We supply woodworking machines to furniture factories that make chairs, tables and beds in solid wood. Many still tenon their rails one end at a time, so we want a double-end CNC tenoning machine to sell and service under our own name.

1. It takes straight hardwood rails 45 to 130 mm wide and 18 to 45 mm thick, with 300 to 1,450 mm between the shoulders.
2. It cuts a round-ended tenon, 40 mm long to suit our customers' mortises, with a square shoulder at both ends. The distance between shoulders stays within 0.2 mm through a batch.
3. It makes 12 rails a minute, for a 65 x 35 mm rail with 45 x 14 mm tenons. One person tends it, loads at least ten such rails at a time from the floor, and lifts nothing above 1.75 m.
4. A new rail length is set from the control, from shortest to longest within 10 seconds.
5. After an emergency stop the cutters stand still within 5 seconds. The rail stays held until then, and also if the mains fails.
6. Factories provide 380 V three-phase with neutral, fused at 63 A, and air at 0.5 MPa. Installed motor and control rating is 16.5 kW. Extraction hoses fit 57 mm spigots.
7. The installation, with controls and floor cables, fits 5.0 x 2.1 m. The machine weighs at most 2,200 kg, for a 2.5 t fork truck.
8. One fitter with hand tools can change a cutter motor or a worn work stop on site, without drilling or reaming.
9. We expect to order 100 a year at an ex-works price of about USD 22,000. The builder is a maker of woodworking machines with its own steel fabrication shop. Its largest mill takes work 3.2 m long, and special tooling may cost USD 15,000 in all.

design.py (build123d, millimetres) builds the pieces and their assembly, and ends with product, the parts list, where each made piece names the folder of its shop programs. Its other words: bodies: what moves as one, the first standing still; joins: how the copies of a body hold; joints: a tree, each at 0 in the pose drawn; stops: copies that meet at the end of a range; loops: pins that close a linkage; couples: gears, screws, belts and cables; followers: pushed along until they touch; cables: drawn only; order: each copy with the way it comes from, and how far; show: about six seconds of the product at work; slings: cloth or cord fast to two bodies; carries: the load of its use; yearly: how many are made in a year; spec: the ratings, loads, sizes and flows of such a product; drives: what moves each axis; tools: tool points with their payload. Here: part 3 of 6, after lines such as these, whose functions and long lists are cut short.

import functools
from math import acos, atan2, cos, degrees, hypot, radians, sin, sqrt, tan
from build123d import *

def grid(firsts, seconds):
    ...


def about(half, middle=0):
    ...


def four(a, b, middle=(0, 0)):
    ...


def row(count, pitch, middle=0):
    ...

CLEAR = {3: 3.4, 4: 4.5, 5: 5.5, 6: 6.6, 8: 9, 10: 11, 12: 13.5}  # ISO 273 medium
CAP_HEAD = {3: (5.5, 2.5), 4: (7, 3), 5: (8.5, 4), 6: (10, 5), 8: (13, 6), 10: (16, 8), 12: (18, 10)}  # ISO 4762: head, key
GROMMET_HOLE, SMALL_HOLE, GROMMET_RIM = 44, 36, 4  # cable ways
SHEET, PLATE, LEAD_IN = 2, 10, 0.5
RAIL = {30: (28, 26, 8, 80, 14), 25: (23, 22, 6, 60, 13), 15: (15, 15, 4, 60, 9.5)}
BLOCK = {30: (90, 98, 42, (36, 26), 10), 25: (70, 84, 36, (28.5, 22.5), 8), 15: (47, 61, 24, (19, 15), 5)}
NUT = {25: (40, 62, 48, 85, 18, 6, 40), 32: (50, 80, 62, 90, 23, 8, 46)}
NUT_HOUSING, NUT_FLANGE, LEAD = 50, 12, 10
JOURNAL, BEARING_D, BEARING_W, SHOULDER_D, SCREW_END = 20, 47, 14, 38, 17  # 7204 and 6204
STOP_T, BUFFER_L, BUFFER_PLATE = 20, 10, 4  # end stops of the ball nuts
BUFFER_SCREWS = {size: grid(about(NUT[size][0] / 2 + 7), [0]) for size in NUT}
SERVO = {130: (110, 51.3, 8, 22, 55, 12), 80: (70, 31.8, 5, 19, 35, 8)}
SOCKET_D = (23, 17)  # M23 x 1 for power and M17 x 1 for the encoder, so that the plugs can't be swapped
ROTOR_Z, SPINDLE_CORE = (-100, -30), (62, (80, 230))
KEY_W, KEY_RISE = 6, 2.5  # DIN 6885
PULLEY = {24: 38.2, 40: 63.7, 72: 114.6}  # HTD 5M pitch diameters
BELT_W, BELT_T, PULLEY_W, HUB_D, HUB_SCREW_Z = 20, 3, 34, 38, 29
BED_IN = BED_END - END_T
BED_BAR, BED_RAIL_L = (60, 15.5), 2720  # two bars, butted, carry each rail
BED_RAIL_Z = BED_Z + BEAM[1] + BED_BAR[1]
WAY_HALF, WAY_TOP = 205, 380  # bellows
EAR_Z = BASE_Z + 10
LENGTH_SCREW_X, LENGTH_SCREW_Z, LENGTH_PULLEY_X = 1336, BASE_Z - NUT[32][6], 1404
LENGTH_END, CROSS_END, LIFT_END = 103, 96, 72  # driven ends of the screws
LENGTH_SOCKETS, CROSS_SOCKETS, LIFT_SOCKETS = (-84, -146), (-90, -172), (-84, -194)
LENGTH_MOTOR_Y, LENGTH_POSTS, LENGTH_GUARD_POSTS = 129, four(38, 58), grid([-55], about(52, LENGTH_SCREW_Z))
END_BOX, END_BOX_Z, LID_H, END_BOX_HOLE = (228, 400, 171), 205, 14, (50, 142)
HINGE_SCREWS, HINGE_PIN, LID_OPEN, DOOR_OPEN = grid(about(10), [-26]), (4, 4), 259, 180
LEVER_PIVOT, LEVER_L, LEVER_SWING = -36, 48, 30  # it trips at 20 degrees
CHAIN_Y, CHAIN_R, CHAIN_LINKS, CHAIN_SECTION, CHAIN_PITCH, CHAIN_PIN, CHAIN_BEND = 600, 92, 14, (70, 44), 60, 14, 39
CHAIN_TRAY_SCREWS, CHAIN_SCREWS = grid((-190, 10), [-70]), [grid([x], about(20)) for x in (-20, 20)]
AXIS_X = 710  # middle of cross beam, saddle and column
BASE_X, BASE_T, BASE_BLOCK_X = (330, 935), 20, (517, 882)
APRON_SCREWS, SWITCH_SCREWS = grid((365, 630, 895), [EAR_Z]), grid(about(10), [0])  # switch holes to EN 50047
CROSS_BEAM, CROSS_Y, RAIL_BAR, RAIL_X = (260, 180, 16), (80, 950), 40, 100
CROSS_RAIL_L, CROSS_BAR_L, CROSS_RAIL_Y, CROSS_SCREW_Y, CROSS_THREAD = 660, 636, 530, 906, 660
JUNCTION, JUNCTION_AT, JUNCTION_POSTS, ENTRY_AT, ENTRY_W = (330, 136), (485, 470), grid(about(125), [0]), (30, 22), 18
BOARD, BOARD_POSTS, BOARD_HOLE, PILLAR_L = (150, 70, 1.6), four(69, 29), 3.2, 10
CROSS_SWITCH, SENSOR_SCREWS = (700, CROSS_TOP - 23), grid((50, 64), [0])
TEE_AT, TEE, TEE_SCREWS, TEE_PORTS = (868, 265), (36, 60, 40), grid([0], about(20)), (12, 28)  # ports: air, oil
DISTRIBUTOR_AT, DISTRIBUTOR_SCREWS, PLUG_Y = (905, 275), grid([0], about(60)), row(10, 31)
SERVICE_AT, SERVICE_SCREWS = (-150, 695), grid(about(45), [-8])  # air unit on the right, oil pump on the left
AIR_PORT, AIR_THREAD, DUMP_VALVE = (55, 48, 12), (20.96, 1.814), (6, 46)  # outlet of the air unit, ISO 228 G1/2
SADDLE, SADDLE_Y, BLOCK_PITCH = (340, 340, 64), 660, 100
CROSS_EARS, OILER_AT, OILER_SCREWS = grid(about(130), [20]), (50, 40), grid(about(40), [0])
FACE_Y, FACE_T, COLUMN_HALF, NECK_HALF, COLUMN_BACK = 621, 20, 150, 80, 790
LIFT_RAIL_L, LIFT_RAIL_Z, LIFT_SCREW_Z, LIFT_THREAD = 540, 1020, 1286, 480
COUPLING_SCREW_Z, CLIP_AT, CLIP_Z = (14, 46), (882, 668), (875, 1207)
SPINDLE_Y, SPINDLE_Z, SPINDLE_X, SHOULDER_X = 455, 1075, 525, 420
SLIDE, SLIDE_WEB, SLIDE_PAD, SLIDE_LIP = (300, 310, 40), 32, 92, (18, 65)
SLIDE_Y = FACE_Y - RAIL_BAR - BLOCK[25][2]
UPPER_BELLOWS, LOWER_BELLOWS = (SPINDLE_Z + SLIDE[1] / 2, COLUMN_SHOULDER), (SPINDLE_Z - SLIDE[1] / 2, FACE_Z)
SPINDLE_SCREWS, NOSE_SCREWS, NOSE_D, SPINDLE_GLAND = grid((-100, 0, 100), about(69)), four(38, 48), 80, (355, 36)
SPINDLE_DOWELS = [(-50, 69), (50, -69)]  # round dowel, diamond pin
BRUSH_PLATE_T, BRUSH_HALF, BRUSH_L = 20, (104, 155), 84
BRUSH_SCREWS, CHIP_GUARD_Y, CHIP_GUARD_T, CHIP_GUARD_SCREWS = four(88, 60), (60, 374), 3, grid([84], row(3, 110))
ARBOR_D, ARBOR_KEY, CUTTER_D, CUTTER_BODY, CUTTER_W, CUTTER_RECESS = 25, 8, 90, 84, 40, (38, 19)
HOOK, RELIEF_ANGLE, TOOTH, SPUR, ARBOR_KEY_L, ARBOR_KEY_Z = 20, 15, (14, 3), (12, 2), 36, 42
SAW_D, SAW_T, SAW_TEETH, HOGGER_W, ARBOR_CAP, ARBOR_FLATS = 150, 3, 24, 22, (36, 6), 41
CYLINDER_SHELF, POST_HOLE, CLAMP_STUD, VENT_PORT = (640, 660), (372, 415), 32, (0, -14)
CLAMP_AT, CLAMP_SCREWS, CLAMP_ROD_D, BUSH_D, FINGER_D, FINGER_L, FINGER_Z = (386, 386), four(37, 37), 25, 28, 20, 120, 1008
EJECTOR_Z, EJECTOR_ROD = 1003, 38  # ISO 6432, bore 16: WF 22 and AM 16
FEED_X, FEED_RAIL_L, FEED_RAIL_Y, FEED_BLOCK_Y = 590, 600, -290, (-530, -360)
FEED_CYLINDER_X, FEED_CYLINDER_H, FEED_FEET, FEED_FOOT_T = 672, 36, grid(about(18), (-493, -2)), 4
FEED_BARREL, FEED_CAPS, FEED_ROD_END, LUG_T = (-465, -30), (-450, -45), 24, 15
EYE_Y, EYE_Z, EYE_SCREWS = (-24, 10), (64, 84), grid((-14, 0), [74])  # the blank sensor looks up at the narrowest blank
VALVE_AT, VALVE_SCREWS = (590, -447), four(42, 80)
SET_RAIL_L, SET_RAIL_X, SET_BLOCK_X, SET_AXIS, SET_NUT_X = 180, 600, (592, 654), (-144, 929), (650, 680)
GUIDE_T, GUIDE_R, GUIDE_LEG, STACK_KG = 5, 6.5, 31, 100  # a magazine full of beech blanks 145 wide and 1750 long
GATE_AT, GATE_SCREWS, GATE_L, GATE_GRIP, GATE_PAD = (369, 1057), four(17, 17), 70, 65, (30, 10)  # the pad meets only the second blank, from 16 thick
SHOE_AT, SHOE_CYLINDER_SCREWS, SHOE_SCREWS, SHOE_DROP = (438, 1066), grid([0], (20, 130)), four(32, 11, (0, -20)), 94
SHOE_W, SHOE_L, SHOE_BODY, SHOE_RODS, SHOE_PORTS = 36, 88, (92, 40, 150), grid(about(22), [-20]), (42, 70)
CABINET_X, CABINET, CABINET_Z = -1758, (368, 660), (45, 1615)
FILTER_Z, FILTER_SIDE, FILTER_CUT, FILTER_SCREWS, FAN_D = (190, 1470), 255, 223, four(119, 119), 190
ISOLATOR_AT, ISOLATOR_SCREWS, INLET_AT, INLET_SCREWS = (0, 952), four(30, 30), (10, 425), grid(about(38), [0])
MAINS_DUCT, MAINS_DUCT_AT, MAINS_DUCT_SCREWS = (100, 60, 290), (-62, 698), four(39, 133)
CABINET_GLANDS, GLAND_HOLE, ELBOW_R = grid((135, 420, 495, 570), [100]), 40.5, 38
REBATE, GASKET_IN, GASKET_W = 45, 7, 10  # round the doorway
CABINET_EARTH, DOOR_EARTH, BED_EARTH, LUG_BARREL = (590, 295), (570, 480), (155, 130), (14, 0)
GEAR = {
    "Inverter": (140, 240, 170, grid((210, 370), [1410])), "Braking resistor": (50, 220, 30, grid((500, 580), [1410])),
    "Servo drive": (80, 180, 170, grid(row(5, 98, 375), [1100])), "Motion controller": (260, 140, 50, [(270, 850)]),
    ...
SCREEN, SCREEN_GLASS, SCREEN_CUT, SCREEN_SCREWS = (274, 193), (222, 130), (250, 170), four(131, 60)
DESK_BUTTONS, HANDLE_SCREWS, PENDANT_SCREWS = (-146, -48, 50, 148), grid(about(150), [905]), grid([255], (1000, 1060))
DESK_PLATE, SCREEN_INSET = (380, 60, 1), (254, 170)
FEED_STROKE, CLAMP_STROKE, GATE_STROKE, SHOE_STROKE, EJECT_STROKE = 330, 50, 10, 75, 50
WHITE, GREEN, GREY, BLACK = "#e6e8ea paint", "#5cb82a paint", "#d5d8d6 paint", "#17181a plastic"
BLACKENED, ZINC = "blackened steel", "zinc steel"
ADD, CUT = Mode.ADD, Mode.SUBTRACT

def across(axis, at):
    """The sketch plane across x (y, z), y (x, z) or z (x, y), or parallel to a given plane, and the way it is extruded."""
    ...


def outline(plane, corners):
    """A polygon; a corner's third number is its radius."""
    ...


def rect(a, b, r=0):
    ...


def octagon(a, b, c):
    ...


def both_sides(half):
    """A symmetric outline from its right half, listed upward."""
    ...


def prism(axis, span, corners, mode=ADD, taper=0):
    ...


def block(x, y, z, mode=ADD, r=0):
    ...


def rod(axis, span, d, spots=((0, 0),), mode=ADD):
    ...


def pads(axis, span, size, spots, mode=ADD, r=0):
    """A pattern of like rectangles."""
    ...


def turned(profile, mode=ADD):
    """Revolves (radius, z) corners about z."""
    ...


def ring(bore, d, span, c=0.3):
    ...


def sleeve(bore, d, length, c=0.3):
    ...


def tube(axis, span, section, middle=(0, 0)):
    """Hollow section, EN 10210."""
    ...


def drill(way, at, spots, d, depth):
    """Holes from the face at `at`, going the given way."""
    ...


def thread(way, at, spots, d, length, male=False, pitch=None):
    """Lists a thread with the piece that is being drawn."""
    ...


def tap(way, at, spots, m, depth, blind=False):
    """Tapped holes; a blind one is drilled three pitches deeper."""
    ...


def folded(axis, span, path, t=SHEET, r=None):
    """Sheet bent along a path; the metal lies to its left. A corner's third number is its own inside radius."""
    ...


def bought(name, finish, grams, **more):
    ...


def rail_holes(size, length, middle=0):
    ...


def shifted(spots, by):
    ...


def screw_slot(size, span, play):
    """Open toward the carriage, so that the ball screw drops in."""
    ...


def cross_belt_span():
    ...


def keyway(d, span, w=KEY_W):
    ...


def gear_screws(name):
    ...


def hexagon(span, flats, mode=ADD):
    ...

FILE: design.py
@bought("large washer ISO 7094, 5.5 x 18 x 2", ZINC, 4)
def make_stop_washer():
    with BuildPart() as p:
        ring(CLEAR[5], 18, (0, 2))
    return p.part


@bought("large washer ISO 7094, 6.6 x 22 x 2", ZINC, 5)
def make_rod_washer():
    with BuildPart() as p:
        ring(CLEAR[6], 22, (0, 2))
    return p.part


@bought("pair of wedge-locking washers DIN 25201, 10.7 x 16.6 x 2", ZINC, 2)
def make_arbor_washer():
    with BuildPart() as p:
        ring(10.7, 16.6, (0, 2))
    return p.part


@bought("pair of wedge-locking washers DIN 25201, 13 x 19.5 x 2", ZINC, 3)
def make_ram_washer():
    with BuildPart() as p:
        ring(13, 19.5, (0, 2))
    return p.part


@bought("serrated lock washer DIN 6798 A 6.4", ZINC, 0.4)
def make_lock_washer():
    with BuildPart() as p:
        sleeve(6.4, 11, 1)
    return p.part


@bought("earth ring lug M6, 10 mm2", "copper", 5)
def make_earth_lug():
    with BuildPart() as p:
        block((-6, LUG_BARREL[0] + 5), about(6), (0, 1), r=4)
        rod("z", (0, 12), 8, [LUG_BARREL])
        drill("+z", 0, [(0, 0)], CLEAR[6], 1)
    return p.part


def key_shape(w, length, span, at=0, mode=ADD):
    pads("x", span, (w, length), [(0, at)], mode, r=0.45 * w)


@bought("parallel key DIN 6885 A 5x5x20", "steel", 4)
def make_screw_key():
    with BuildPart() as p:
        key_shape(5, 20, (SCREW_END / 2 - 3, SCREW_END / 2 + 2))
    return p.part


@bought("parallel key DIN 6885 A 8x7x36", "steel", 15)
def make_arbor_key():
    with BuildPart() as p:
        key_shape(ARBOR_KEY, ARBOR_KEY_L, (ARBOR_D / 2 - 4, ARBOR_D / 2 + KEY_RISE))
    return p.part


@bought("brass pillar M3x10, male and female", "brass", 2)
def make_board_pillar():
    with BuildPart() as p:
        hexagon((0, PILLAR_L), 5.5)
        rod("z", (-6, 0), 3)
        thread("-z", 0, [(0, 0)], 3, 6, male=True)
        tap("-z", PILLAR_L, [(0, 0)], 3, 7)
    return p.part


# ================================================================ bought: guides, screws and bearings
def guide_rail(size, length):
    w, h, m, _, grip = RAIL[size]
    with BuildPart() as p:
        prism("y", about(length / 2), both_sides([(w / 2, 0), (w / 2, 0.3 * h), (0.38 * w, 0.45 * h), (0.38 * w, 0.6 * h), (w / 2, 0.75 * h), (w / 2, h)]))
        spots = grid([0], rail_holes(size, length))
        drill("-z", h, spots, CLEAR[m], h)
        drill("-z", h, spots, CAP_HEAD[m][0] + 1, h - grip)
    return p.part


def guide_block(size):
    w, l, h, holes, m = BLOCK[size]
    rail, top = RAIL[size][0] / 2 + 0.05, RAIL[size][1]
    waist = 0.38 * RAIL[size][0] + 0.05
    with BuildPart() as p:
        block(about(0.34 * w), about(l / 2), (5, h - 1.5))
        block(about(w / 2), about(0.36 * l), (0.62 * h, h))
        prism("y", about(l / 2), both_sides([(rail, 0), (rail, 0.3 * top), (waist, 0.45 * top), (waist, 0.6 * top), (rail, 0.75 * top), (rail, top + 0.05)]), CUT)
        tap("-z", h, four(*holes), m, 0.38 * h)
    return p.part


@bought("linear guide HGW30CC, rail 2720", "steel", 12200)
def make_bed_rail():
    return guide_rail(30, BED_RAIL_L)


@bought("linear guide HGW30CC, rail 2720", "steel", 1090)
def make_bed_block():
    return guide_block(30)


@bought("linear guide HGW25CC", "steel", 2120)
def make_cross_rail():
    return guide_rail(25, CROSS_RAIL_L)


@bought("linear guide HGW25CC", "steel", 1730)
def make_lift_rail():
    return guide_rail(25, LIFT_RAIL_L)


@bought("linear guide HGW25CC", "steel", 590)
def make_axis_block():
    return guide_block(25)


@bought("linear guide HGW15CC", "steel", 870)
def make_feed_rail():
    return guide_rail(15, FEED_RAIL_L)


@bought("linear guide HGW15CC", "steel", 260)
def make_magazine_rail():
    return guide_rail(15, SET_RAIL_L)


@bought("linear guide HGW15CC", "steel", 170)
def make_small_block():
    return guide_block(15)

def ball_screw(size, length, end):
    """Origin at the thrust shoulder, the driven end toward +z; bought with its ends machined."""
    r, j, neck, tail, locked = size / 2 - 0.05, JOURNAL / 2, 12, -length - BEARING_W - 2, 2 * BEARING_W + 12
    with BuildPart() as p:
        turned([(0, tail), (j - 1, tail), (j, tail + 1), (j, -length), (neck, -length), (r, 5 - length), (r, -5), (neck, 0), (j, 0),
                (j, locked), (SCREW_END / 2, locked + 1), (SCREW_END / 2, end - 1), (SCREW_END / 2 - 1, end), (0, end)])
        key_shape(5, 20, (SCREW_END / 2 - 3, SCREW_END), end - 14, CUT)
        thread("-z", locked, [(0, 0)], JOURNAL, 12, male=True, pitch=1)
    return p.part


def ball_nut(size):
    body, rim, flats, length, half, m, _ = NUT[size]
    face = NUT_HOUSING / 2
    with BuildPart() as p:
        rod("z", (face, face + NUT_FLANGE), rim)
        block(about(rim), about(flats / 2), about(length), Mode.INTERSECT)
        rod("z", (face + NUT_FLANGE - length, face), body - 0.04)
        rod("z", about(length), size, mode=CUT)
        drill("+z", face, four(half, half), CLEAR[m], NUT_FLANGE)
    return p.part


@bought("ball screw 32x10 C7, right and left hand", "steel", 15500)
def make_length_screw():
    return ball_screw(32, 2 * LENGTH_SCREW_X, LENGTH_END)


@bought("ball screw 32x10 C7, right and left hand", "steel", 950)
def make_length_nut():
    return ball_nut(32)


@bought("ball screw 25x10 C5", "steel", 2500)
def make_cross_screw():
    return ball_screw(25, CROSS_THREAD, CROSS_END)


@bought("ball screw 25x10 C5", "steel", 1800)
def make_lift_screw():
    return ball_screw(25, LIFT_THREAD, LIFT_END)


@bought("ball screw 25x10 C5", "steel", 580)
def make_ball_nut():
    return ball_nut(25)


def inner_ring():
    with BuildPart() as p:
        ring(JOURNAL, 29, (0, BEARING_W))
        turned(rect((13, 15), about(3, BEARING_W / 2)), CUT)  # raceway
    return p.part


def outer_ring():
    """With its balls and seals."""
    with BuildPart() as p:
        ring(SHOULDER_D, BEARING_D, (0, BEARING_W))
        ring(29.1, SHOULDER_D + 2, (1, BEARING_W - 1))
        turned(rect((13.05, 15), about(2.95, BEARING_W / 2)))
    return p.part


@bought("angular contact ball bearing 7204 B, 20x47x14", "steel", 35)
def make_thrust_inner_ring():
    return inner_ring()


@bought("angular contact ball bearing 7204 B, 20x47x14", "steel", 75)
def make_thrust_outer_ring():
    return outer_ring()


@bought("sealed ball bearing 6204-2RS, 20x47x14", "steel", 35)
def make_tail_inner_ring():
    return inner_ring()


@bought("sealed ball bearing 6204-2RS, 20x47x14", "steel", 72)
def make_tail_outer_ring():
    return outer_ring()


@bought("precision locknut M20x1", BLACKENED, 35)
def make_locknut():
    with BuildPart() as p:
        turned([(10, 0), (14, 0), (14, 1.5), (16, 1.5), (16, 11), (10, 11)])
        pads("z", (3, 11), (4, 4), [(16, 0), (-16, 0), (0, 16), (0, -16)], CUT)
        thread("+z", 0, [(0, 0)], JOURNAL, 11, pitch=1)
    return p.part


def screw_buffer(size):
    body = NUT[size][0]
    with BuildPart() as p:
        rod("z", (0, BUFFER_L), body)
        block(about(body / 2 + 13), about(9), (0, BUFFER_PLATE), r=4)
        screw_slot(size, (0, BUFFER_L), 3)
        drill("+z", 0, BUFFER_SCREWS[size], CLEAR[5], BUFFER_PLATE)
    return p.part


@bought("polyurethane end buffer on a steel plate, 40x28x10", "#b9873a plastic", 18)
def make_axis_buffer():
    return screw_buffer(25)


@bought("polyurethane end buffer on a steel plate, 50x35x10", "#b9873a plastic", 26)
def make_length_buffer():
    return screw_buffer(32)


def pulley(teeth, bore, key, flanged=False):
    """Drawn to the belt's inside, with keyway and set screw. Only the motor's has flanges, so that the belt slides onto the screw's."""
    r, rim = PULLEY[teeth] / 2 - BELT_T / 2, PULLEY[teeth] / 2 + 3
    tread = [(rim, 0), (rim, 1.5), (r, 1.5), (r, 22.5), (rim, 22.5), (rim, 24)] if flanged else [(r, 0), (r, 23.5), (r - LEAD_IN, 24)]
    with BuildPart() as p:
        turned([(bore / 2, 0), *tread, (HUB_D / 2, 24), (HUB_D / 2, PULLEY_W), (bore / 2, PULLEY_W)])
        keyway(bore, (0, PULLEY_W), key)
        tap("-y", HUB_D / 2, [(0, HUB_SCREW_Z)], 6, HUB_D / 2 - 6)
    return p.part


@bought("timing pulley HTD 5M-20, 72 teeth, bore 17", "aluminium", 620)
def make_length_screw_pulley():
    return pulley(72, SCREW_END, 5)


@bought("timing pulley HTD 5M-20, 24 teeth, flanged, bore 19", "steel", 210)
def make_length_motor_pulley():
    return pulley(24, SERVO[80][3], KEY_W, flanged=True)


@bought("timing pulley HTD 5M-20, 40 teeth, bore 17", "aluminium", 210)
def make_cross_screw_pulley():
    return pulley(40, SCREW_END, 5)


@bought("timing pulley HTD 5M-20, 40 teeth, flanged, bore 22", "aluminium", 195)
def make_cross_motor_pulley():
    return pulley(40, SERVO[130][3], KEY_W, flanged=True)


def belt(first, second, span):
    with BuildPart() as p:
        with BuildSketch(Plane.XY.offset(2)):
            for grow, mode in ((BELT_T / 2, ADD), (-BELT_T / 2, CUT)):
                a, b = PULLEY[first] / 2 + grow, PULLEY[second] / 2 + grow
                turn = acos((a - b) / span)
                near, far = (a * cos(turn), a * sin(turn)), (span + b * cos(turn), b * sin(turn))
                with BuildLine():
                    Line(near, far)
                    ThreePointArc(far, (span + b, 0), (far[0], -far[1]))
                    Line((far[0], -far[1]), (near[0], -near[1]))
                    ThreePointArc((near[0], -near[1]), (-a, 0), near)
                make_face(mode=mode)
        extrude(amount=BELT_W)
    return p.part


@bought("timing belt HTD 510-5M-20", "black rubber", 38, material="rubber")
def make_length_belt():
    return belt(72, 24, LENGTH_MOTOR_Y)


@bought("timing belt HTD 675-5M-20", "black rubber", 50, material="rubber")
def make_cross_belt():
    return belt(40, 40, cross_belt_span())


@bought("disc coupling 48x58, bores 17 and 22, 25 N m", "aluminium", 230)
def make_coupling():
    shaft = SERVO[130][3]
    with BuildPart() as p:
        turned([(SCREW_END / 2, 0), (24, 0), (24, 24), (19, 24), (19, 27), (24, 27), (24, 31), (19, 31), (19, 34), (24, 34), (24, 58), (shaft / 2, 58), (shaft / 2, 30), (SCREW_END / 2, 30)])
        keyway(SCREW_END, (0, 30), 5)
        keyway(shaft, (30, 58))
        tap("+y", -24, grid([0], COUPLING_SCREW_Z), 6, 18)
    return p.part


# ================================================================ bought: motors
def servo_case(frame, length, cap, sockets):
    """Flange on z = 0, shaft toward +z, sockets toward +x."""
    pilot, half, m, shaft, _, t = SERVO[frame]
    a = frame / 2
    with BuildPart() as p:
        prism("z", (-length, -t), octagon(a - 1.5, a - 1.5, frame / 10))
        for span in ((-length, 25 - length), (-t - 18, -t)):
            prism("z", span, octagon(a, a, frame / 10))
        rod("z", (-length, -t), 0.27 * frame, four(0.45 * frame, 0.45 * frame), CUT)
        block(about(a), about(a), (-t, 0), r=frame / 16)
        turned([(0, -length - cap), (0.28 * frame, -length - cap), (0.31 * frame, 4 - length - cap), (0.32 * frame, -length), (0, -length)])
        rod("z", (0, 4), pilot - 0.04)
        drill("-z", 0, four(half, half), CLEAR[m], t)
        rod("z", (ROTOR_Z[0] - 20, 4), shaft + 0.1, mode=CUT)
        rod("z", (ROTOR_Z[0] - 0.1, ROTOR_Z[1] + 0.1), frame / 2 + 1, mode=CUT)
        for d, z in zip(SOCKET_D, sockets):
            rod("x", (24, a + 16), d, [(0, z)])
            thread("-x", a + 16, [(0, z)], d, 12, male=True, pitch=1)
    return p.part


def servo_rotor(frame):
    shaft, length = SERVO[frame][3:5]
    with BuildPart() as p:
        turned([(0, ROTOR_Z[0] - 18), (shaft / 2, ROTOR_Z[0] - 18), (shaft / 2, length - 1), (shaft / 2 - 1, length), (0, length)])
        rod("z", ROTOR_Z, frame / 2)
        key_shape(KEY_W, 24, (0, shaft / 2 + KEY_RISE), length - 15)
    return p.part


@bought("AC servo motor, 130 frame, 0.85 kW 4 N m 220 V 4 A, with 24 V brake and 17-bit encoder", "#141516 paint", 6200)
def make_lift_motor():
    return servo_case(130, 168, 52, LIFT_SOCKETS)


@bought("AC servo motor, 130 frame, 0.85 kW 4 N m 220 V 4 A, with 24 V brake and 17-bit encoder", "steel", 2100)
def make_lift_rotor():
    return servo_rotor(130)


@bought("AC servo motor, 130 frame, 1.3 kW 5 N m 220 V 6 A, with 17-bit encoder", "#141516 paint", 5500)
def make_cross_motor():
    return servo_case(130, 150, 45, CROSS_SOCKETS)


@bought("AC servo motor, 130 frame, 1.3 kW 5 N m 220 V 6 A, with 17-bit encoder", "steel", 2100)
def make_cross_rotor():
    return servo_rotor(130)


@bought("AC servo motor, 80 frame, 0.75 kW 2.4 N m 220 V 3 A, with 24 V brake and 17-bit encoder", "#141516 paint", 2700)
def make_length_motor():
    return servo_case(80, 130, 34, LENGTH_SOCKETS)


@bought("AC servo motor, 80 frame, 0.75 kW 2.4 N m 220 V 3 A, with 24 V brake and 17-bit encoder", "steel", 870)
def make_length_rotor():
    return servo_rotor(80)


def elbow_plug(d):
    with BuildPart() as p:
        rod("x", (-12, 8), d + 9)
        rod("x", (8, 46), d + 5)
        rod("z", (0, 32), d, [(32, 0)])
        drill("+x", -12, [(0, 0)], d, 12)
        thread("+x", -12, [(0, 0)], d, 12, pitch=1)
    return p.part


@bought("keyed elbow power plug M23, six poles, 630 V 28 A", BLACK, 70)
def make_motor_plug():
    return elbow_plug(SOCKET_D[0])


@bought("keyed elbow signal plug M17, twelve poles, 60 V 3 A", BLACK, 45)
def make_encoder_plug():
    return elbow_plug(SOCKET_D[1])


@bought("air-cooled spindle motor 5.5 kW 380 V 11 A 12000 rpm, arbor 25", "aluminium", 14000)
def make_spindle_motor():
    back = SLIDE_Y - SLIDE[2] - SPINDLE_Y
    with BuildPart() as p:
        prism("x", (0, 325), rect(about(back), about(60), 6))
        pads("x", (25, 260), (6, 5), grid([-back], row(8, 12)), CUT)
        block((40, 320), (back - 12, back), about(80))
        drill("-y", back, shifted(SPINDLE_SCREWS, (AXIS_X - SPINDLE_X, 0)), CLEAR[8], 12)
        drill("-y", back, shifted(SPINDLE_DOWELS, (AXIS_X - SPINDLE_X, 0)), 10, 12)  # H7
        rod("x", (-30, 0), NOSE_D)
        rod("x", (-30, 265), 40.1, mode=CUT)
        rod("x", (SPINDLE_CORE[1][0] - 0.1, SPINDLE_CORE[1][1] + 0.1), SPINDLE_CORE[0] + 1, mode=CUT)
        rod("x", (321, 325), 80, mode=CUT)  # fan
        rod("x", (321, SPINDLE_GLAND[0]), 24, [(SPINDLE_GLAND[1], 0)])  # cable gland
        tap("+x", 0, NOSE_SCREWS, 6, 14)
    return p.part


@bought("air-cooled spindle motor 5.5 kW 380 V 11 A 12000 rpm, arbor 25", "steel", 5000)
def make_spindle_rotor():
    """Origin at the cutter's face."""
    tip, collar, nose = CUTTER_RECESS[1] + 1, CUTTER_W + SAW_T + HOGGER_W, SPINDLE_X - 30 - SHOULDER_X
    r = ARBOR_D / 2 - 0.01
    with BuildPart() as p:
        turned([(0, tip), (r - 1, tip), (r, tip + 1), (r, collar), (23, collar), (23, nose - 0.5), (20, nose - 0.5), (20, nose + 290), (0, nose + 290)])
        rod("z", [SPINDLE_X - SHOULDER_X + x for x in SPINDLE_CORE[1]], SPINDLE_CORE[0])
        key_shape(ARBOR_KEY, ARBOR_KEY_L, (ARBOR_D / 2 - 4, ARBOR_D), ARBOR_KEY_Z, CUT)
        pads("z", (collar, nose), (46, 4), grid([0], about(ARBOR_FLATS / 2 + 2)), CUT)  # a spanner holds it here for a tool change
        tap("+z", tip, [(0, 0)], 10, 26)
    return p.part


def arbor_bore(span):
    rod("z", span, ARBOR_D, mode=CUT)  # H7
    keyway(ARBOR_D, span, ARBOR_KEY)


@bought("tenon cutter EN 847-1, 90x40x25 with keyway, four brazed carbide teeth and four spurs, balanced G2.5 for 12000 rpm", "steel", 1200)
def make_cutter_head():
    """The spurs sever the shoulder's fibres ahead of the hooked teeth, which are ground in the head and plane the cheeks."""
    tip, (depth, t), (side, thick) = Vector(CUTTER_D / 2, 0), TOOTH, SPUR
    inward, behind = (Vector(1, 0).rotate(Axis.Z, angle + HOOK) for angle in (180, 270))
    root, heel = tip + inward * depth, tip + (behind + inward * tan(radians(HOOK + RELIEF_ANGLE))) * t
    point, half = tip.X + 0.2, side / sqrt(2)
    with BuildPart() as p:
        rod("z", (1, CUTTER_W), CUTTER_BODY)
        rod("z", (0, CUTTER_RECESS[1]), CUTTER_RECESS[0], mode=CUT)
        arbor_bore((0, CUTTER_W))
        for angle in range(0, 360, 90):
            tooth, spur = (Plane.XY.rotated((0, 0, angle + turn)) for turn in (0, 58))
            prism(tooth, (0, CUTTER_W), [tuple(c)[:2] for c in (root, tip, tip - behind * 20, root - behind * 20 - inward * 3)], CUT)
            prism(tooth, (0.3, CUTTER_W), [tuple(c)[:2] for c in (tip, root, root + behind * t, heel)])
            prism(spur, (0, thick), [(point, 0), (point - half, half), (point - 2 * half, 0), (point - half, -half)], taper=30)
    return p.part


@bought("carbide-tipped hogging saw EN 847-1, 150x25x25 with keyway, 24 and 8 teeth, light alloy hogger, balanced G2.5 for 12000 rpm", "dark grey steel", 1200)
def make_end_saw():
    """The blade squares the tenon's end; the hogger behind it turns the overhang into chips, so that no offcut falls."""
    r = SAW_D / 2
    with BuildPart() as p:
        for span, count, tip, gullet in (((0, SAW_T), SAW_TEETH, r, 8), ((SAW_T, SAW_T + HOGGER_W), 8, r - 0.5, 14)):
            tooth, step = [(tip - gullet, 0.15), (tip - 3, 0.6), (tip, 1.05), (tip - gullet, 0.95)], 360 / count
            prism("z", span, [(a * cos(radians((k + f) * step)), a * sin(radians((k + f) * step))) for k in range(count) for a, f in tooth])
        arbor_bore((0, SAW_T + HOGGER_W))
    return p.part


@bought("strip brush frame 208x310, bristles 80", "#141c2a plastic", 420, material="PA6")
def make_brush():
    y, z = BRUSH_HALF
    with BuildPart() as p:
        prism("x", (-BRUSH_L, 0), rect(about(y), about(z), 12))
        prism("x", (-BRUSH_L, 0), rect(about(y - 7), about(z - 7), 5), CUT)
        pads("x", (-BRUSH_L, -10), (2 * y + 2, 1), grid([0], row(20, 14)), CUT)
        pads("x", (-BRUSH_L, -10), (1, 2 * z + 2), grid(row(13, 14), [0]), CUT)
        pads("x", (-3, 0), (22, 20), BRUSH_SCREWS)
        drill("-x", 0, BRUSH_SCREWS, CLEAR[5], 3)
    return p.part


# ================================================================ bought: bellows and chains
def pleats(axis, span, count, halves, tops, rim):
    """A folded U between two end frames. halves and tops: at a peak and in a valley; rim: where the legs end."""
    t = 3 if tops[0] > rim else -3

    def u(half, top, inner_half, inner_top):
        return [(-half, rim), (-half, top), (half, top), (half, rim), (inner_half - 3, rim), (inner_half - 3, inner_top - t), (3 - inner_half, inner_top - t), (3 - inner_half, rim)]

    start, end = span[0] + SHEET, span[1] - SHEET
    folds = [u(halves[1], tops[1], halves[1], tops[1]), u(halves[0] - 1, tops[0], halves[0] - 1, tops[0])]
    loft([outline(across(axis, start + (end - start) * k / (2 * count))[0], folds[k % 2]) for k in range(2 * count + 1)], ruled=True)
    for frame in ((span[0], start), (end, span[1])):
        prism(axis, frame, u(halves[0], tops[0], halves[1], tops[1]))


def way_ears(span):
    return grid((span[0] - 10, span[1] + 10), [EAR_Z])


def way_bellows(span, count):
    with BuildPart() as p:
        pleats("x", span, count, (WAY_HALF, WAY_HALF - 13), (WAY_TOP, WAY_TOP - 24), BED_RAIL_Z + 4)
        for ear in ((WAY_HALF, WAY_HALF + SHEET), (-WAY_HALF - SHEET, -WAY_HALF)):
            pads("y", ear, (20, 16), grid((span[0] - 8, span[1] + 8), [EAR_Z]))
            rod("y", ear, CLEAR[5], way_ears(span), CUT)
    return p.part


@bought("way bellows 410x72, 55 to 1450 long", "#1b1e22 fabric", 2600, material="fabric")
def make_middle_bellows():
    return way_bellows(about(BASE_X[0]), 28)


@bought("way bellows 410x72, 45 to 760 long", "#1b1e22 fabric", 1500, material="fabric")
def make_end_bellows():
    return way_bellows(about((BED_IN - BASE_X[1]) / 2), 15)


def cross_bellows(span, count):
    with BuildPart() as p:
        pleats("y", span, count, (COLUMN_HALF - 5, COLUMN_HALF - 19), (10, -6), -RAIL_BAR)
        for ear in ((span[0], span[0] + SHEET), (span[1] - SHEET, span[1])):
            pads("y", ear, (18, 22), CROSS_EARS)
            rod("y", ear, CLEAR[5], CROSS_EARS, CUT)
    return p.part


@bought("way bellows 290x50, 50 to 470 long", "#1b1e22 fabric", 600, material="fabric")
def make_front_bellows():
    return cross_bellows((CROSS_Y[0] - SADDLE_Y, -SADDLE[1] / 2), 15)


@bought("way bellows 290x50, 45 to 440 long", "#1b1e22 fabric", 560, material="fabric")
def make_rear_bellows():
    return cross_bellows((SADDLE[1] / 2, CROSS_Y[1] - SADDLE_Y), 14)


def lift_ears(slide_end, column_end):
    s = 1 if column_end > slide_end else -1
    return [(SLIDE_Y - 16, slide_end - 10 * s), (FACE_Y + FACE_T / 2, column_end - 22 * s)]


def lift_bellows(slide_end, column_end, count):
    s = 1 if column_end > slide_end else -1
    with BuildPart() as p:
        pleats("z", sorted((slide_end, column_end)), count, (COLUMN_HALF, COLUMN_HALF - 11), (SLIDE_Y - 33, SLIDE_Y - 14), SLIDE_Y + 30)
        for ear in ((COLUMN_HALF, COLUMN_HALF + SHEET), (-COLUMN_HALF - SHEET, -COLUMN_HALF)):
            pads("x", ear, (16, 20), [(SLIDE_Y - 16, slide_end - 8 * s)])
            pads("x", ear, (80, 30), [(FACE_Y - 20, column_end - 15 * s)])
            rod("x", ear, CLEAR[5], lift_ears(slide_end, column_end), CUT)
    return p.part


@bought("way bellows 300x63, 25 to 260 long", "#1b1e22 fabric", 380, material="fabric")
def make_upper_bellows():
    return lift_bellows(*UPPER_BELLOWS, 7)


@bought("way bellows 300x63, 30 to 280 long", "#1b1e22 fabric", 420, material="fabric")
def make_lower_bellows():
    return lift_bellows(*LOWER_BELLOWS, 9)


def chain_fork(root):
    """The outer cheeks about the pivot at the origin."""
    w, h = (v / 2 for v in CHAIN_SECTION)
    tip = -h if root > 0 else h
    for s in (-1, 1):
        prism("y", (s * (w - 4.8), s * w), [(tip, -h, h - 0.5), (root, -h), (root, h), (tip, h, h - 0.5)])
    rod("y", about(w), CHAIN_PIN + 0.3, mode=CUT)


def chain_tongue(root, pivot):
    """The inner cheeks, which take the pins."""
    w, h = (v / 2 for v in CHAIN_SECTION)
    for s in (-1, 1):
        prism("y", (s * (w - 10), s * (w - 5)), [(root, -h), (pivot + h, -h, h - 0.5), (pivot + h, h, h - 0.5), (root, h)])
    rod("y", about(w), CHAIN_PIN, [(pivot, 0)], CUT)


@bought("drag chain 36x50 R92", BLACK, 62, material="PA6")
def make_chain_link():
    (w, h), bar = CHAIN_SECTION, about(7, CHAIN_PITCH / 2)
    with BuildPart() as p:
        block(bar, about(w / 2), about(h / 2))
        block(bar, about(w / 2 - 10), about(h / 2 - 4), CUT)
        chain_fork(bar[1])
        chain_tongue(bar[0], CHAIN_PITCH)
    return p.part


@bought("drag chain 36x50 R92", BLACK, 55, material="PA6")
def make_chain_driver():
    w, h = CHAIN_SECTION
    with BuildPart() as p:
        block((-40, 0), about(w / 2 - 5), (h / 2 - 1, h / 2 + 6))
        chain_tongue(-40, 0)
        tap("-z", h / 2 + 6, CHAIN_SCREWS[0], 5, 7)
    return p.part


@bought("drag chain 36x50 R92", BLACK, 55, material="PA6")
def make_chain_anchor():
    w, h = CHAIN_SECTION
    with BuildPart() as p:
        block((-55, -25), about(w / 2), (-h / 2 - 6, 1 - h / 2))
        chain_fork(-55)
        tap("+z", -h / 2 - 6, shifted(CHAIN_SCREWS[1], (-CHAIN_PITCH, 0)), 5, 7)
    return p.part


@bought("drag chain 36x50 R92", "#e6b422 plastic", 2, material="PA6")
def make_chain_pin():
    with BuildPart() as p:
        turned([(0, -10), (CHAIN_PIN / 2, -10), (CHAIN_PIN / 2, 0.2), (9.5, 0.2), (9, 2), (0, 2)])
    return p.part


# ================================================================ bought: air and oil
@bought("air cylinder ISO 15552, 40x330, cushioned, with feet MS1 and two reed switches", "aluminium", 1900)
def make_feed_cylinder():
    axis, t = [(0, FEED_CYLINDER_H)], FEED_FOOT_T
    with BuildPart() as p:
        pads("y", FEED_CAPS, (48, 48), axis, r=9)
        for cap, end, s in zip(FEED_CAPS, FEED_BARREL, (-1, 1)):
            pads("y", about(15, cap), (52, 52), axis)
            block(about(26), sorted((end, end + s * t)), (0, FEED_CYLINDER_H - 10))
            block(about(26), sorted((end, end + s * 37)), (0, t))
        rod("y", (FEED_CAPS[0] + 15, FEED_BARREL[1]), 16.1, axis, CUT)
        drill("-z", t, FEED_FEET, CLEAR[8], t)
    return p.part


@bought("air cylinder ISO 15552, 40x330, cushioned, with feet MS1 and two reed switches", "chrome", 750)
def make_feed_piston():
    axis = [(0, FEED_CYLINDER_H)]
    with BuildPart() as p:
        rod("y", (FEED_CAPS[0] + 15, 0), 16, axis)
        rod("y", (0, FEED_ROD_END), 12, axis)
        thread("+y", 0, axis, 12, FEED_ROD_END, male=True, pitch=1.25)
    return p.part


@bought("compact air cylinder 80x50, square rod against turning, with piloted check valve, reed switch and pressure switch", "aluminium", 1400)
def make_clamp_cylinder():
    with BuildPart() as p:
        block(about(47), about(47), (-95, 0), r=9)
        block(about(11.05), about(11.05), (-85, 0), CUT, r=6)
        rod("z", (-85, CLAMP_STROKE - 71), 80, mode=CUT)
        drill("-z", 0, CLAMP_SCREWS, CLEAR[8], 95)
        drill("+y", -47, [VENT_PORT], 10, 11)  # into the clamping chamber, behind the check valve
        thread("+y", -47, [VENT_PORT], 10, 11, pitch=1)
    return p.part


@bought("compact air cylinder 80x50, square rod against turning, with piloted check valve, reed switch and pressure switch", "chrome", 480)
def make_clamp_piston():
    with BuildPart() as p:
        block(about(11), about(11), (-85, 10), r=6)
        rod("z", (-85, -71), 79.9)
        tap("-z", 10, [(0, 0)], 16, 27)
    return p.part


@bought("wrapped bronze bush 25x28x25", "bronze", 26)
def make_clamp_bush():
    with BuildPart() as p:
        ring(CLAMP_ROD_D + 0.02, BUSH_D, (-25, 0))
    return p.part


@bought("rubber sleeve 19.4x26x60", "#8e8f92 rubber", 16, material="rubber")
def make_finger_sleeve():
    with BuildPart() as p:
        ring(FINGER_D - 0.6, 26, (FINGER_L - 61, FINGER_L - 1))
    return p.part


@bought("compact tandem air cylinder 32x10, square rod, with rubber-faced pad, piloted check valve and reed switch", "aluminium", 310)
def make_gate_cylinder():
    with BuildPart() as p:
        prism("y", (-GATE_L, 0), rect(about(22), about(22), 4))
        pads("y", (-GATE_L, 0), (4, 5), grid(about(21), about(5)), CUT)
        pads("y", (8 - GATE_L, 0), (10.1, 10.1), [(0, 0)], CUT, r=2)
        drill("-y", 0, GATE_SCREWS, CLEAR[4], GATE_GRIP)
        drill("-y", -GATE_GRIP, GATE_SCREWS, 8, GATE_L - GATE_GRIP)
        rod("z", (22, 30), 10, grid([0], (-32, -12)))
    return p.part


@bought("compact tandem air cylinder 32x10, square rod, with rubber-faced pad, piloted check valve and reed switch", "chrome", 80)
def make_gate_piston():
    with BuildPart() as p:
        pads("y", (8 - GATE_L, 0.5), (10, 10), [(0, 0)], r=2)
        pads("y", (0.5, GUIDE_T - 0.5), GATE_PAD, [(0, 0)], r=2)
    return p.part


@bought("twin-rod air cylinder 32x75, with throttled check valves and three reed switches", "aluminium", 1050)
def make_shoe_cylinder():
    """Its closed-centre valve halts it at the middle switch, which is set one blank's thickness below the top."""
    w, t, h = SHOE_BODY
    with BuildPart() as p:
        block(about(w / 2), (-t, 0), (0, h), r=2)
        pads("z", (0, h), (4, 5), grid(about(w / 2 - 1), [-t / 2]), CUT)  # grooves for the switches
        rod("z", (0, h - 8), 16.1, SHOE_RODS, CUT)
        drill("-y", 0, SHOE_CYLINDER_SCREWS, CLEAR[5], t)
        rod("y", (-t - 11, -t), 10, grid([0], SHOE_PORTS))
    return p.part


@bought("twin-rod air cylinder 32x75, with throttled check valves and three reed switches", "chrome", 650)
def make_shoe_piston():
    w, t, h = SHOE_BODY
    with BuildPart() as p:
        rod("z", (-SHOE_DROP, h - 8 - SHOE_STROKE), 16, SHOE_RODS)
        block(about(w / 2 - 4), (2 - t, -2), (-SHOE_DROP, 17 - SHOE_DROP))
        tap("+z", -SHOE_DROP, SHOE_SCREWS, 6, 17)
    return p.part


@bought("air cylinder ISO 6432, 16x50, with two reed switches", "stainless steel", 80)
def make_ejector_cylinder():
    with BuildPart() as p:
        rod("y", (0, 105), 20)
        rod("y", (-16, 0), 16)
        rod("y", (-16, 90), 6.1, mode=CUT)
        thread("-y", 0, [(0, 0)], 16, 16, male=True, pitch=1.5)
    return p.part


@bought("air cylinder ISO 6432, 16x50, with two reed switches", "chrome", 30)
def make_ejector_piston():
    with BuildPart() as p:
        rod("y", (-EJECTOR_ROD, 90), 6)
        rod("y", (-EJECTOR_ROD - 5, 8 - EJECTOR_ROD), 12)  # the pad rests 2 behind the fence's face
    return p.part


@bought("valve bank, four 5/2 solenoid valves and one 5/3 with closed centre, 24 V 3 W", "aluminium", 1600)
def make_valve_bank():
    with BuildPart() as p:
        block(about(50), about(90), (-14, 0))
        pads("z", (-44, -14), (116, 22), grid([0], row(5, 27)), r=2)
        rod("x", (-70, -58), 13, grid(row(5, 27), [-29]))
        drill("-z", 0, VALVE_SCREWS, CLEAR[5], 14)
    return p.part


@bought("tee block, one gallery for air and one for oil, with push-in fittings", "aluminium", 210)
def make_tee_block():
    w, l, h = TEE
    with BuildPart() as p:
        block(about(w / 2), about(l / 2), (0, h), r=3)
        drill("-z", h, TEE_SCREWS, CLEAR[5], h)
    return p.part


def service_bracket():
    block((0, 3), about(55), (-18, 12))
    block((3, 30), about(20), about(12))
    drill("+x", 0, SERVICE_SCREWS, CLEAR[6], 3)


@bought("filter regulator G1/2, 0.05 to 0.85 MPa, with lockable shut-off, gauge and pressure switch", "#3a3d3a paint", 750)
def make_air_unit():
    x, y, z = AIR_PORT
    middle = [(x, 0)]
    with BuildPart() as p:
        service_bracket()
        pads("z", (-16, 38), (62, 62), middle, r=7)
        rod("z", (38, 50), 62, middle)
        rod("z", (50, 72), 52, middle)
        rod("z", (72, 116), 44, middle)
        rod("z", (-120, -16), 54, middle)
        rod("z", (-138, -120), 16, middle)
        rod("x", (86, 108), 42, [(0, 12)])
        rod("y", about(y), 28, [(x, z)])
        drill("-y", y, [(x, z)], AIR_THREAD[0], 15)
        thread("-y", y, [(x, z)], AIR_THREAD[0], 15, pitch=AIR_THREAD[1])
    return p.part


@bought("safety exhaust valve 3/2 G1/2, 24 V 3 W, vents when dead, with soft start and silencer", "#3a3d3a paint", 380)
def make_dump_valve():
    """Origin at the air unit's outlet; all the machine's air passes it."""
    middle = sum(DUMP_VALVE) / 2
    with BuildPart() as p:
        block(about(20), DUMP_VALVE, about(20), r=4)
        block(about(11), about(15, middle), (20, 52), r=3)
        rod("x", (20, 44), 18, [(middle, 0)])
        rod("y", (0, DUMP_VALVE[0]), 27)
        rod("y", (-12, 0), AIR_THREAD[0])
        thread("-y", 0, [(0, 0)], AIR_THREAD[0], 12, male=True, pitch=AIR_THREAD[1])
    return p.part


@bought("screw-in solenoid valve 2/2 M10x1, 24 V 3 W, shut when dead, with manual override", BLACK, 70)
def make_vent_valve():
    with BuildPart() as p:
        turned([(0, -8), (5, -8), (5, 0), (9, 0), (9, 12), (11, 12), (11, 40), (0, 40)])
        thread("-z", 0, [(0, 0)], 10, 8, male=True, pitch=1)
    return p.part


@bought("oil pump 24 V 20 W, 1.5 l, with level switch", "#c9a13a plastic", 2300)
def make_oil_pump():
    with BuildPart() as p:
        service_bracket()
        block((14, 110), about(68), (-140, -20), r=12)
        block((22, 100), about(32), (-20, 24), r=6)
    return p.part


@bought("oil distributor, five metering outlets", "#6f7442 paint", 210)
def make_oil_distributor():
    with BuildPart() as p:
        block(about(47), (-18, 0), about(9))
        rod("z", (-24, 30), 10, grid(row(5, 14), [-9]))
        rod("x", (47, 62), 11, [(-9, 0)])
        drill("-y", 0, OILER_SCREWS, CLEAR[5], 18)
    return p.part


# ================================================================ bought: sensors, switchgear and fittings
@bought("limit switch EN 50047 with adjustable roller lever, 24 V 5 A", "#9aa3a8 paint", 100)
def make_limit_switch():
    with BuildPart() as p:
        block(about(15), (-25, 0), (-48, 10), r=1)
        drill("+y", -25, [(0, LEVER_PIVOT)], 8.1, 20)
        drill("-y", 0, SWITCH_SCREWS, CLEAR[4], 25)
    return p.part


@bought("limit switch EN 50047 with adjustable roller lever, 24 V 5 A", ZINC, 30)
def make_switch_lever():
    pivot, roller = [(0, LEVER_PIVOT)], [(0, LEVER_PIVOT - LEVER_L)]
    with BuildPart() as p:
        rod("y", (-26, -5.1), 8, pivot)
        rod("y", (-43, -25.1), 13, pivot)
        block(about(4), (-43, -39), (LEVER_PIVOT - LEVER_L - 4, LEVER_PIVOT))
        rod("y", (-39, -33), 6, roller)
        rod("y", (-33, -25), 18, roller)
    return p.part


@bought("inductive home and limit sensor 24 V, 8 mm", "#d9a514 plastic", 40)
def make_home_sensor():
    with BuildPart() as p:
        block((41, 72), about(9), (0, 18))
        drill("-z", 18, SENSOR_SCREWS, CLEAR[4], 18)
    return p.part


@bought("photoelectric blank sensor 24 V", "#d8d4cc plastic", 30)
def make_blank_sensor():
    with BuildPart() as p:
        block((0, 12), EYE_Y, EYE_Z, r=2)
        drill("+x", 0, EYE_SCREWS, CLEAR[4], 12)
    return p.part


@bought("sensor distributor 24 V, ten M12 ports of two inputs each", BLACK, 700)
def make_sensor_distributor():
    with BuildPart() as p:
        block((-10, 26), about(72), (0, 4))
        block((12, 26), about(72), (4, 22))
        block((12, 72), about(165), (22, 52), r=6)
        drill("-z", 4, DISTRIBUTOR_SCREWS, CLEAR[5], 4)
        drill("-x", 72, grid(PLUG_Y, [40]), 12, 9)
        thread("-x", 72, grid(PLUG_Y, [40]), 12, 9, pitch=1)
    return p.part


@bought("sensor plug M12", "#58b832 plastic", 10)
def make_sensor_plug():
    with BuildPart() as p:
        rod("x", (-8, 0), 12)
        rod("x", (0, 14), 17)
        thread("-x", 0, [(0, 0)], 12, 8, male=True, pitch=1)
    return p.part


@bought("loom clip 38", BLACK, 12)
def make_loom_clip():
    x, y = AXIS_X + COLUMN_HALF - CLIP_AT[0], FACE_Y + FACE_T / 2 - CLIP_AT[1]
    with BuildPart() as p:
        ring(38, 43, about(8))
        block((x, x + 2.5), (y - 8, 0), about(7))
        drill("+x", x, [(y, 0)], CLEAR[5], 2.5)
    return p.part


def hinge_leaf(stop=False):
    with BuildPart() as p:
        block((0, 4), about(20), (-36, -3))
        for span in ((-20, -8.1), (8.1, 20)):
            block((0, 4), span, (-3, 4))
            rod("y", span, 10, [HINGE_PIN])
        rod("y", about(20), 4, [HINGE_PIN])
        drill("+x", 0, HINGE_SCREWS, CLEAR[4], 4)
        if stop:
            prism("y", about(20), [(4, -16), (20, -2), (20, 4), (9.5, 4), (9.5, -1.5), (4, -1.5)])
    return p.part


def hinge_flap():
    with BuildPart() as p:
        block((-36, -3), about(20), (0, 4))
        block((-3, 4), about(8), (0, 4))
        rod("y", about(8), 10, [HINGE_PIN])
        rod("y", about(8), 4.1, [HINGE_PIN], CUT)
        drill("+z", 0, [s[::-1] for s in HINGE_SCREWS], CLEAR[4], 4)
    return p.part


@bought("corner hinge 40x36", "#202122 paint", 30)
def make_lid_hinge_leaf():
    return hinge_leaf()


@bought("corner hinge 40x36", "#202122 paint", 25)
def make_lid_hinge_flap():
    return hinge_flap()


@bought("corner hinge 40x36, with a stop at 180 degrees", "#202122 paint", 70)
def make_door_hinge_leaf():
    return hinge_leaf(stop=True)


@bought("corner hinge 40x36, with a stop at 180 degrees", "#202122 paint", 25)
def make_door_hinge_flap():
    return hinge_flap()


@bought("clamp lever M6x16", "#e0a020 plastic", 25)
def make_clamp_lever():
    """Origin at the stud's tip."""
    with BuildPart() as p:
        rod("x", (-16, 0), 6)
        rod("x", (-36, -16), 14)
        prism("z", about(4), [(-36, 0), (-28, 0), (-36, 48, 3), (-44, 48, 3)])
        thread("-x", 0, [(0, 0)], 6, 16, male=True)
    return p.part


@bought("bow handle, 100 centres", BLACK, 45)
def make_lid_handle():
    with BuildPart() as p:
        prism("x", about(10), [(-60, 0), (-42, 0), (-38, 28, 8), (38, 28, 8), (42, 0), (60, 0), (54, 40, 16), (-54, 40, 16)])
        tap("+z", 0, grid([0], about(50)), 6, 13)
    return p.part


@bought("tube handle, 300 centres", BLACK, 50)
def make_handle_post():
    with BuildPart() as p:
        rod("y", (-38, 0), 30)
        rod("x", (-52, 19), 34, [(-38, 0)])
        rod("x", (-52, -20), 25, [(-38, 0)], CUT)
        tap("-y", 0, [(0, 0)], 6, 13)
    return p.part


@bought("tube handle, 300 centres", "aluminium", 90)
def make_handle_tube():
    with BuildPart() as p:
        rod("x", about(130), 25, [(-38, 0)])
        rod("x", about(130), 21, [(-38, 0)], CUT)
    return p.part


def panel_mount(head):
    """A head in front of the panel on an M22 barrel."""
    turned([(0, -34), (11, -34), (11, 0)] + head)
    thread("-z", 0, [(0, 0)], 22, 34, male=True, pitch=1)


def push_button():
    with BuildPart() as p:
        panel_mount([(15, 0), (15, 9), (12, 10), (11.5, 13), (0, 13)])
    return p.part

@bought("push button 22 mm, green, 24 V 3 A", "#128a45 plastic", 30)
def make_start_button():
    return push_button()


@bought("push button 22 mm, red, 24 V 3 A", "#c9646e plastic", 30)
def make_off_button():
    return push_button()


@bought("pilot lamp 22 mm, 24 V 20 mA", "#e3141e plastic", 20)
def make_power_lamp():
    with BuildPart() as p:
        panel_mount([(14.5, 0), (14.5, 15, 8), (0, 15)])
    return p.part


@bought("emergency stop button 22 mm, two channels, 24 V 3 A", "#e8293a plastic", 55)
def make_stop_button():
    with BuildPart() as p:
        panel_mount([(14, 0), (14, 22), (18, 24), (18, 36, 4), (0, 38)])
    return p.part


@bought("selector switch 22 mm, 24 V 3 A", BLACK, 35)
def make_selector():
    with BuildPart() as p:
        panel_mount([(14.5, 0), (14.5, 9), (11, 10), (11, 14), (0, 14)])
        block(about(4), about(12), (14, 27), r=2)
    return p.part


@bought("pendant socket M22 with plug", BLACK, 40)
def make_pendant_socket():
    with BuildPart() as p:
        panel_mount([(16, 0), (16, 22), (8, 26), (0, 26)])
    return p.part


@bought("quarter-turn lock M22 for an 8 mm square key", "chrome", 60)
def make_lock_barrel():
    with BuildPart() as p:
        panel_mount([(14, 0), (14, 5), (0, 5)])
        rod("z", (-34, 5), 12.1, mode=CUT)
        rod("z", (-4, 5), 16.4, mode=CUT)
    return p.part


@bought("quarter-turn lock M22 for an 8 mm square key", "chrome", 30)
def make_lock_insert():
    with BuildPart() as p:
        turned([(0, -34.1), (6, -34.1), (6, -4), (8, -4), (8, -2), (0, -2)])
        block(about(4), about(4), (-2, 5))  # inside the barrel, flush with its rim
        tap("+z", -34.1, [(0, 0)], 6, 12)
    return p.part


@bought("cranked cam for a quarter-turn lock", ZINC, 25)
def make_lock_cam():
    with BuildPart() as p:
        folded("y", about(9), [(10, -34.1), (-22, -34.1), (-22, -LID_H - SHEET), (-42, -LID_H - SHEET)], 3, 2)
        drill("-z", -34.1, [(0, 0)], CLEAR[6], 3)
    return p.part


@bought("self-adhesive foam gasket 10x17, as a frame", "black foam", 110, material="foam")
def make_door_gasket():
    """Drawn as the shut door squeezes it, to 12."""
    y, z = (REBATE, CABINET[1] - REBATE), (CABINET_Z[0] + REBATE, CABINET_Z[1] - REBATE)
    with BuildPart() as p:
        for out, mode in ((GASKET_IN + GASKET_W / 2, ADD), (GASKET_IN - GASKET_W / 2, CUT)):
            prism("x", (SHEET, LID_H + 0.3), rect((y[0] - out, y[1] + out), (z[0] - out, z[1] + out), out), mode)
    return p.part


@bought("panel nut M22x1", BLACK, 3)
def make_panel_nut():
    with BuildPart() as p:
        hexagon((-6, 0), 27)
        drill("-z", 0, [(0, 0)], 22, 6)
        thread("-z", 0, [(0, 0)], 22, 6, pitch=1)
    return p.part


@bought("conduit gland M40x1.5, IP 65, with cable seal and cord grip", BLACK, 60)
def make_conduit_gland():  # the seal that closes round the cables is left undrawn
    with BuildPart() as p:
        turned([(18, -14), (20, -14), (20, 0), (28, 0), (28, 10), (25, 10), (25, 34), (18, 34)])
        thread("-z", 0, [(0, 0)], 40, 14, male=True, pitch=1.5)
    return p.part


@bought("elbow conduit gland M40x1.5", BLACK, 65)
def make_conduit_elbow():
    with BuildPart() as p:
        turned([(18, -14), (20, -14), (20, 0), (28, 0), (28, 10), (18, 10)])
        with BuildSketch(Plane.XY.offset(10)):
            Circle(23)
            Circle(18, mode=CUT)
        revolve(axis=Axis((ELBOW_R, 0, 10), (0, 1, 0)), revolution_arc=90)
        thread("-z", 0, [(0, 0)], 40, 14, male=True, pitch=1.5)
    return p.part


def grommet(hole, bore):
    r = hole / 2 + 0.5
    with BuildPart() as p:
        turned([(bore / 2, -12), (r - 2, -12), (r, -9), (r, 0), (r + 5, 0), (r + 5, GROMMET_RIM), (bore / 2, GROMMET_RIM)])
    return p.part


@bought("push-in rubber grommet 45x32", "black rubber", 16, material="rubber")
def make_grommet():
    return grommet(GROMMET_HOLE, 32)


@bought("push-in rubber grommet 37x28", "black rubber", 11, material="rubber")
def make_small_grommet():
    return grommet(SMALL_HOLE, 28)


@bought("slit rubber grommet with cord grip, for a slot of 18", "black rubber", 5, material="rubber")
def make_cable_entry():
    """Origin on the cable's axis; its groove slides into the cover's slot, and the beam shuts it in."""
    with BuildPart() as p:
        for span, w in (((-4, -SHEET / 2), ENTRY_W + 10), (about(SHEET / 2), ENTRY_W + 0.6), ((SHEET / 2, 4), ENTRY_W + 10)):
            rod("x", span, w)
            block(span, about(w / 2), (-ENTRY_AT[1], 0))
        rod("x", about(4), 10, mode=CUT)
    return p.part


@bought("gland nut M40x1.5", BLACK, 9)
def make_gland_nut():
    with BuildPart() as p:
        hexagon((-7, 0), 50)
        drill("-z", 0, [(0, 0)], 40, 7)
        thread("-z", 0, [(0, 0)], 40, 7, pitch=1.5)
    return p.part


def louvred_filter():
    a = FILTER_SIDE / 2
    prism("y", (0, -12), rect(about(a), about(a), 7), taper=10)
    for z in row(20, 11, 6):
        prism("x", about(a - 15), [(-13, z - 4.5), (-13, z + 1), (-4, z + 5), (-4, z - 0.5)], CUT)
    pads("y", (0, 22), (FILTER_CUT - 2, FILTER_CUT - 2), [(0, 0)], r=3)
    pads("y", (-5, 19), (FILTER_CUT - 14, FILTER_CUT - 14), [(0, 0)], CUT, r=3)
    rod("y", (19, 22), FAN_D, mode=CUT)
    tap("-y", 0, FILTER_SCREWS, 4, 9)


@bought("filter fan 255, 230 V 40 W, 230 m3/h", "#cfc8c6 plastic", 1400)
def make_filter_fan():
    with BuildPart() as p:
        louvred_filter()
        rod("y", (22, 80), FAN_D + 12)
        rod("y", (22, 80), FAN_D, mode=CUT)
        rod("y", (30, 80), 64)
        for strut in ((FAN_D + 4, 10), (10, FAN_D + 4)):
            pads("y", (74, 80), strut, [(0, 0)])
    return p.part


@bought("outlet filter 255", "#cfc8c6 plastic", 450)
def make_outlet_filter():
    with BuildPart() as p:
        louvred_filter()
    return p.part


@bought("rotary isolator switch, three poles and neutral, 400 V 63 A", "#e81c24 plastic", 330)
def make_isolator():
    with BuildPart() as p:
        pads("y", (-12, 0), (76, 76), [(0, 0)], r=8)
        rod("y", (-26, -12), 62)
        pads("y", (-46, -26), (16, 66), [(0, 0)], r=5)
        rod("y", (0, 70), 54)
        tap("-y", 0, ISOLATOR_SCREWS, 4, 9)
    return p.part


@bought("mains inlet terminal box 400 V 63 A, with cable gland", "#22282c plastic", 380)
def make_inlet_box():
    with BuildPart() as p:
        prism("y", (0, -52), rect(about(52), about(48), 16), taper=8)
        rod("z", (-72, -38), 32, [(0, -26)])
        rod("y", (-54, -50), 10, grid(about(32), [-4]))
        drill("-y", 0, [(0, 0)], 40, 14)
        tap("-y", 0, INLET_SCREWS, 4, 9)
    return p.part


@bought("closed wiring duct 100 x 60, 290 long, with four M4 inserts", "#8d9296 plastic", 260)
def make_mains_duct():  # it covers the lead that stays live with the isolator off
    w, d, h = MAINS_DUCT
    with BuildPart() as p:
        tube("z", about(h / 2), (w, d, SHEET), (0, d / 2))
        rod("y", (0, 8), 10, MAINS_DUCT_SCREWS)
        tap("+y", 0, MAINS_DUCT_SCREWS, 4, 8)
    return p.part


@bought("touchscreen 10 inch, 24 V 8 W", "#59616e plastic", 1000)
def make_touchscreen():
    with BuildPart() as p:
        prism("z", (0, 9), rect(about(SCREEN[0] / 2), about(SCREEN[1] / 2), 6), taper=10)
        pads("z", (-36, 0), (SCREEN_CUT[0] - 2, SCREEN_CUT[1] - 2), [(0, 0)], r=3)
        pads("z", (7.5, 9), SCREEN_INSET, [(0, 0)], CUT, r=3)
        pads("z", (5, 9), SCREEN_GLASS, [(0, 3)], CUT)
        tap("+z", 0, SCREEN_SCREWS, 4, 7.5)
    return p.part


@bought("touchscreen 10 inch, 24 V 8 W", "#93c0e0 plastic", 120)
def make_screen_glass():
    with BuildPart() as p:
        pads("z", (5, 7), SCREEN_GLASS, [(0, 3)])
    return p.part


@bought("handwheel pendant 24 V, in its holder", "#1d2628 plastic", 420)
def make_pendant():
    y, z = PENDANT_SCREWS[0][0], 1025
    with BuildPart() as p:
        prism("x", (0, 32), rect(about(36, y), about(65, z), 12))
        block((0, 10), about(14, y), (z + 60, z + 80))
        rod("x", (32, 48), 56, [(y, z - 28)])
        rod("x", (48, 62), 9, [(y - 18, z - 20)])
        rod("x", (32, 48), 15, grid(about(17, y), [z + 30]))
        tap("+x", 0, PENDANT_SCREWS, 4, 9)
    return p.part


def switchgear(name, terminals, ducts=0):
    """A case on two lugs, with cooling slots, a row of terminals and the ducts of its heat sink; its back is on x = 0."""
    w, h, d, _ = GEAR[name]
    with BuildPart() as p:
        prism("x", (-d, 0), rect(about(w / 2), about(h / 2), 3))
        block((-3, 0), about(14), about(h / 2 + 17))
        drill("-x", 0, gear_screws(name), CLEAR[4], 3)
        pads("x", (-d, 2 - d), (0.6 * w / terminals, 9), grid(row(terminals, 0.85 * w / terminals), [12 - h / 2]), CUT)
        pads("z", (h / 2 - 3, h / 2), (0.6 * d, 3), grid([-d / 2], row(4, w / 5)), CUT)
        if ducts:
            pads("z", about(h / 2), (60, 5), grid([-38], row(ducts, 8)), CUT)
    return p.part


@bought("inverter 5.5 kW 380 V 13 A, with brake chopper and fast-stop input", "#2a2d31 plastic", 3600)
def make_inverter():
    return switchgear("Inverter", 7, 16)


@bought("braking resistor 90 ohm 500 W", "aluminium", 800)
def make_braking_resistor():
    return switchgear("Braking resistor", 2)


@bought("servo drive 1.5 kW 220 V, 8 A, 24 A peak, with brake output and safe torque off", "#3b3f46 plastic", 1700)
def make_servo_drive():
    return switchgear("Servo drive", 5, 8)


@bought("motion controller 24 V, six axes, 48 inputs, 24 outputs", "#44505c paint", 1400)
def make_motion_controller():
    return switchgear("Motion controller", 14)


@bought("power supply 230 V to 24 V 10 A", "aluminium", 950)
def make_power_supply():
    return switchgear("Power supply", 4)


@bought("safety relay 24 V, two channels, four instant and four off-delayed make contacts of 6 A, one delayed break contact", "#e2c21b plastic", 480)
def make_safety_relay():
    return switchgear("Safety relay", 4)


@bought("circuit breaker, three poles and neutral, 400 V 50 A", "#e4e4e0 plastic", 1000)
def make_breaker():
    return switchgear("Breaker", 3)


@bought("mains filter 400 V 50 A", "aluminium", 1800)
def make_mains_filter():
    return switchgear("Mains filter", 4)


@bought("contactor 400 V 50 A, coil 24 V", "#c8cacb plastic", 520)
def make_contactor():
    return switchgear("Contactor", 3)


@bought("terminal strip 500 V 57 A, with earth bar", "#8d9398 plastic", 900)
def make_terminal_strip():
    return switchgear("Terminal strip", 20)


@bought("row of circuit breakers 400 V: three-pole 20 A, 20 A and 16 A, pole and neutral 4 A and 2 A", "#e4e4e0 plastic", 1400)
def make_branch_breakers():
    return switchgear("Branch breakers", 11)


@bought("circuit breaker, three poles, 400 V 25 A", "#e4e4e0 plastic", 380)
def make_servo_breaker():
    return switchgear("Servo breaker", 3)
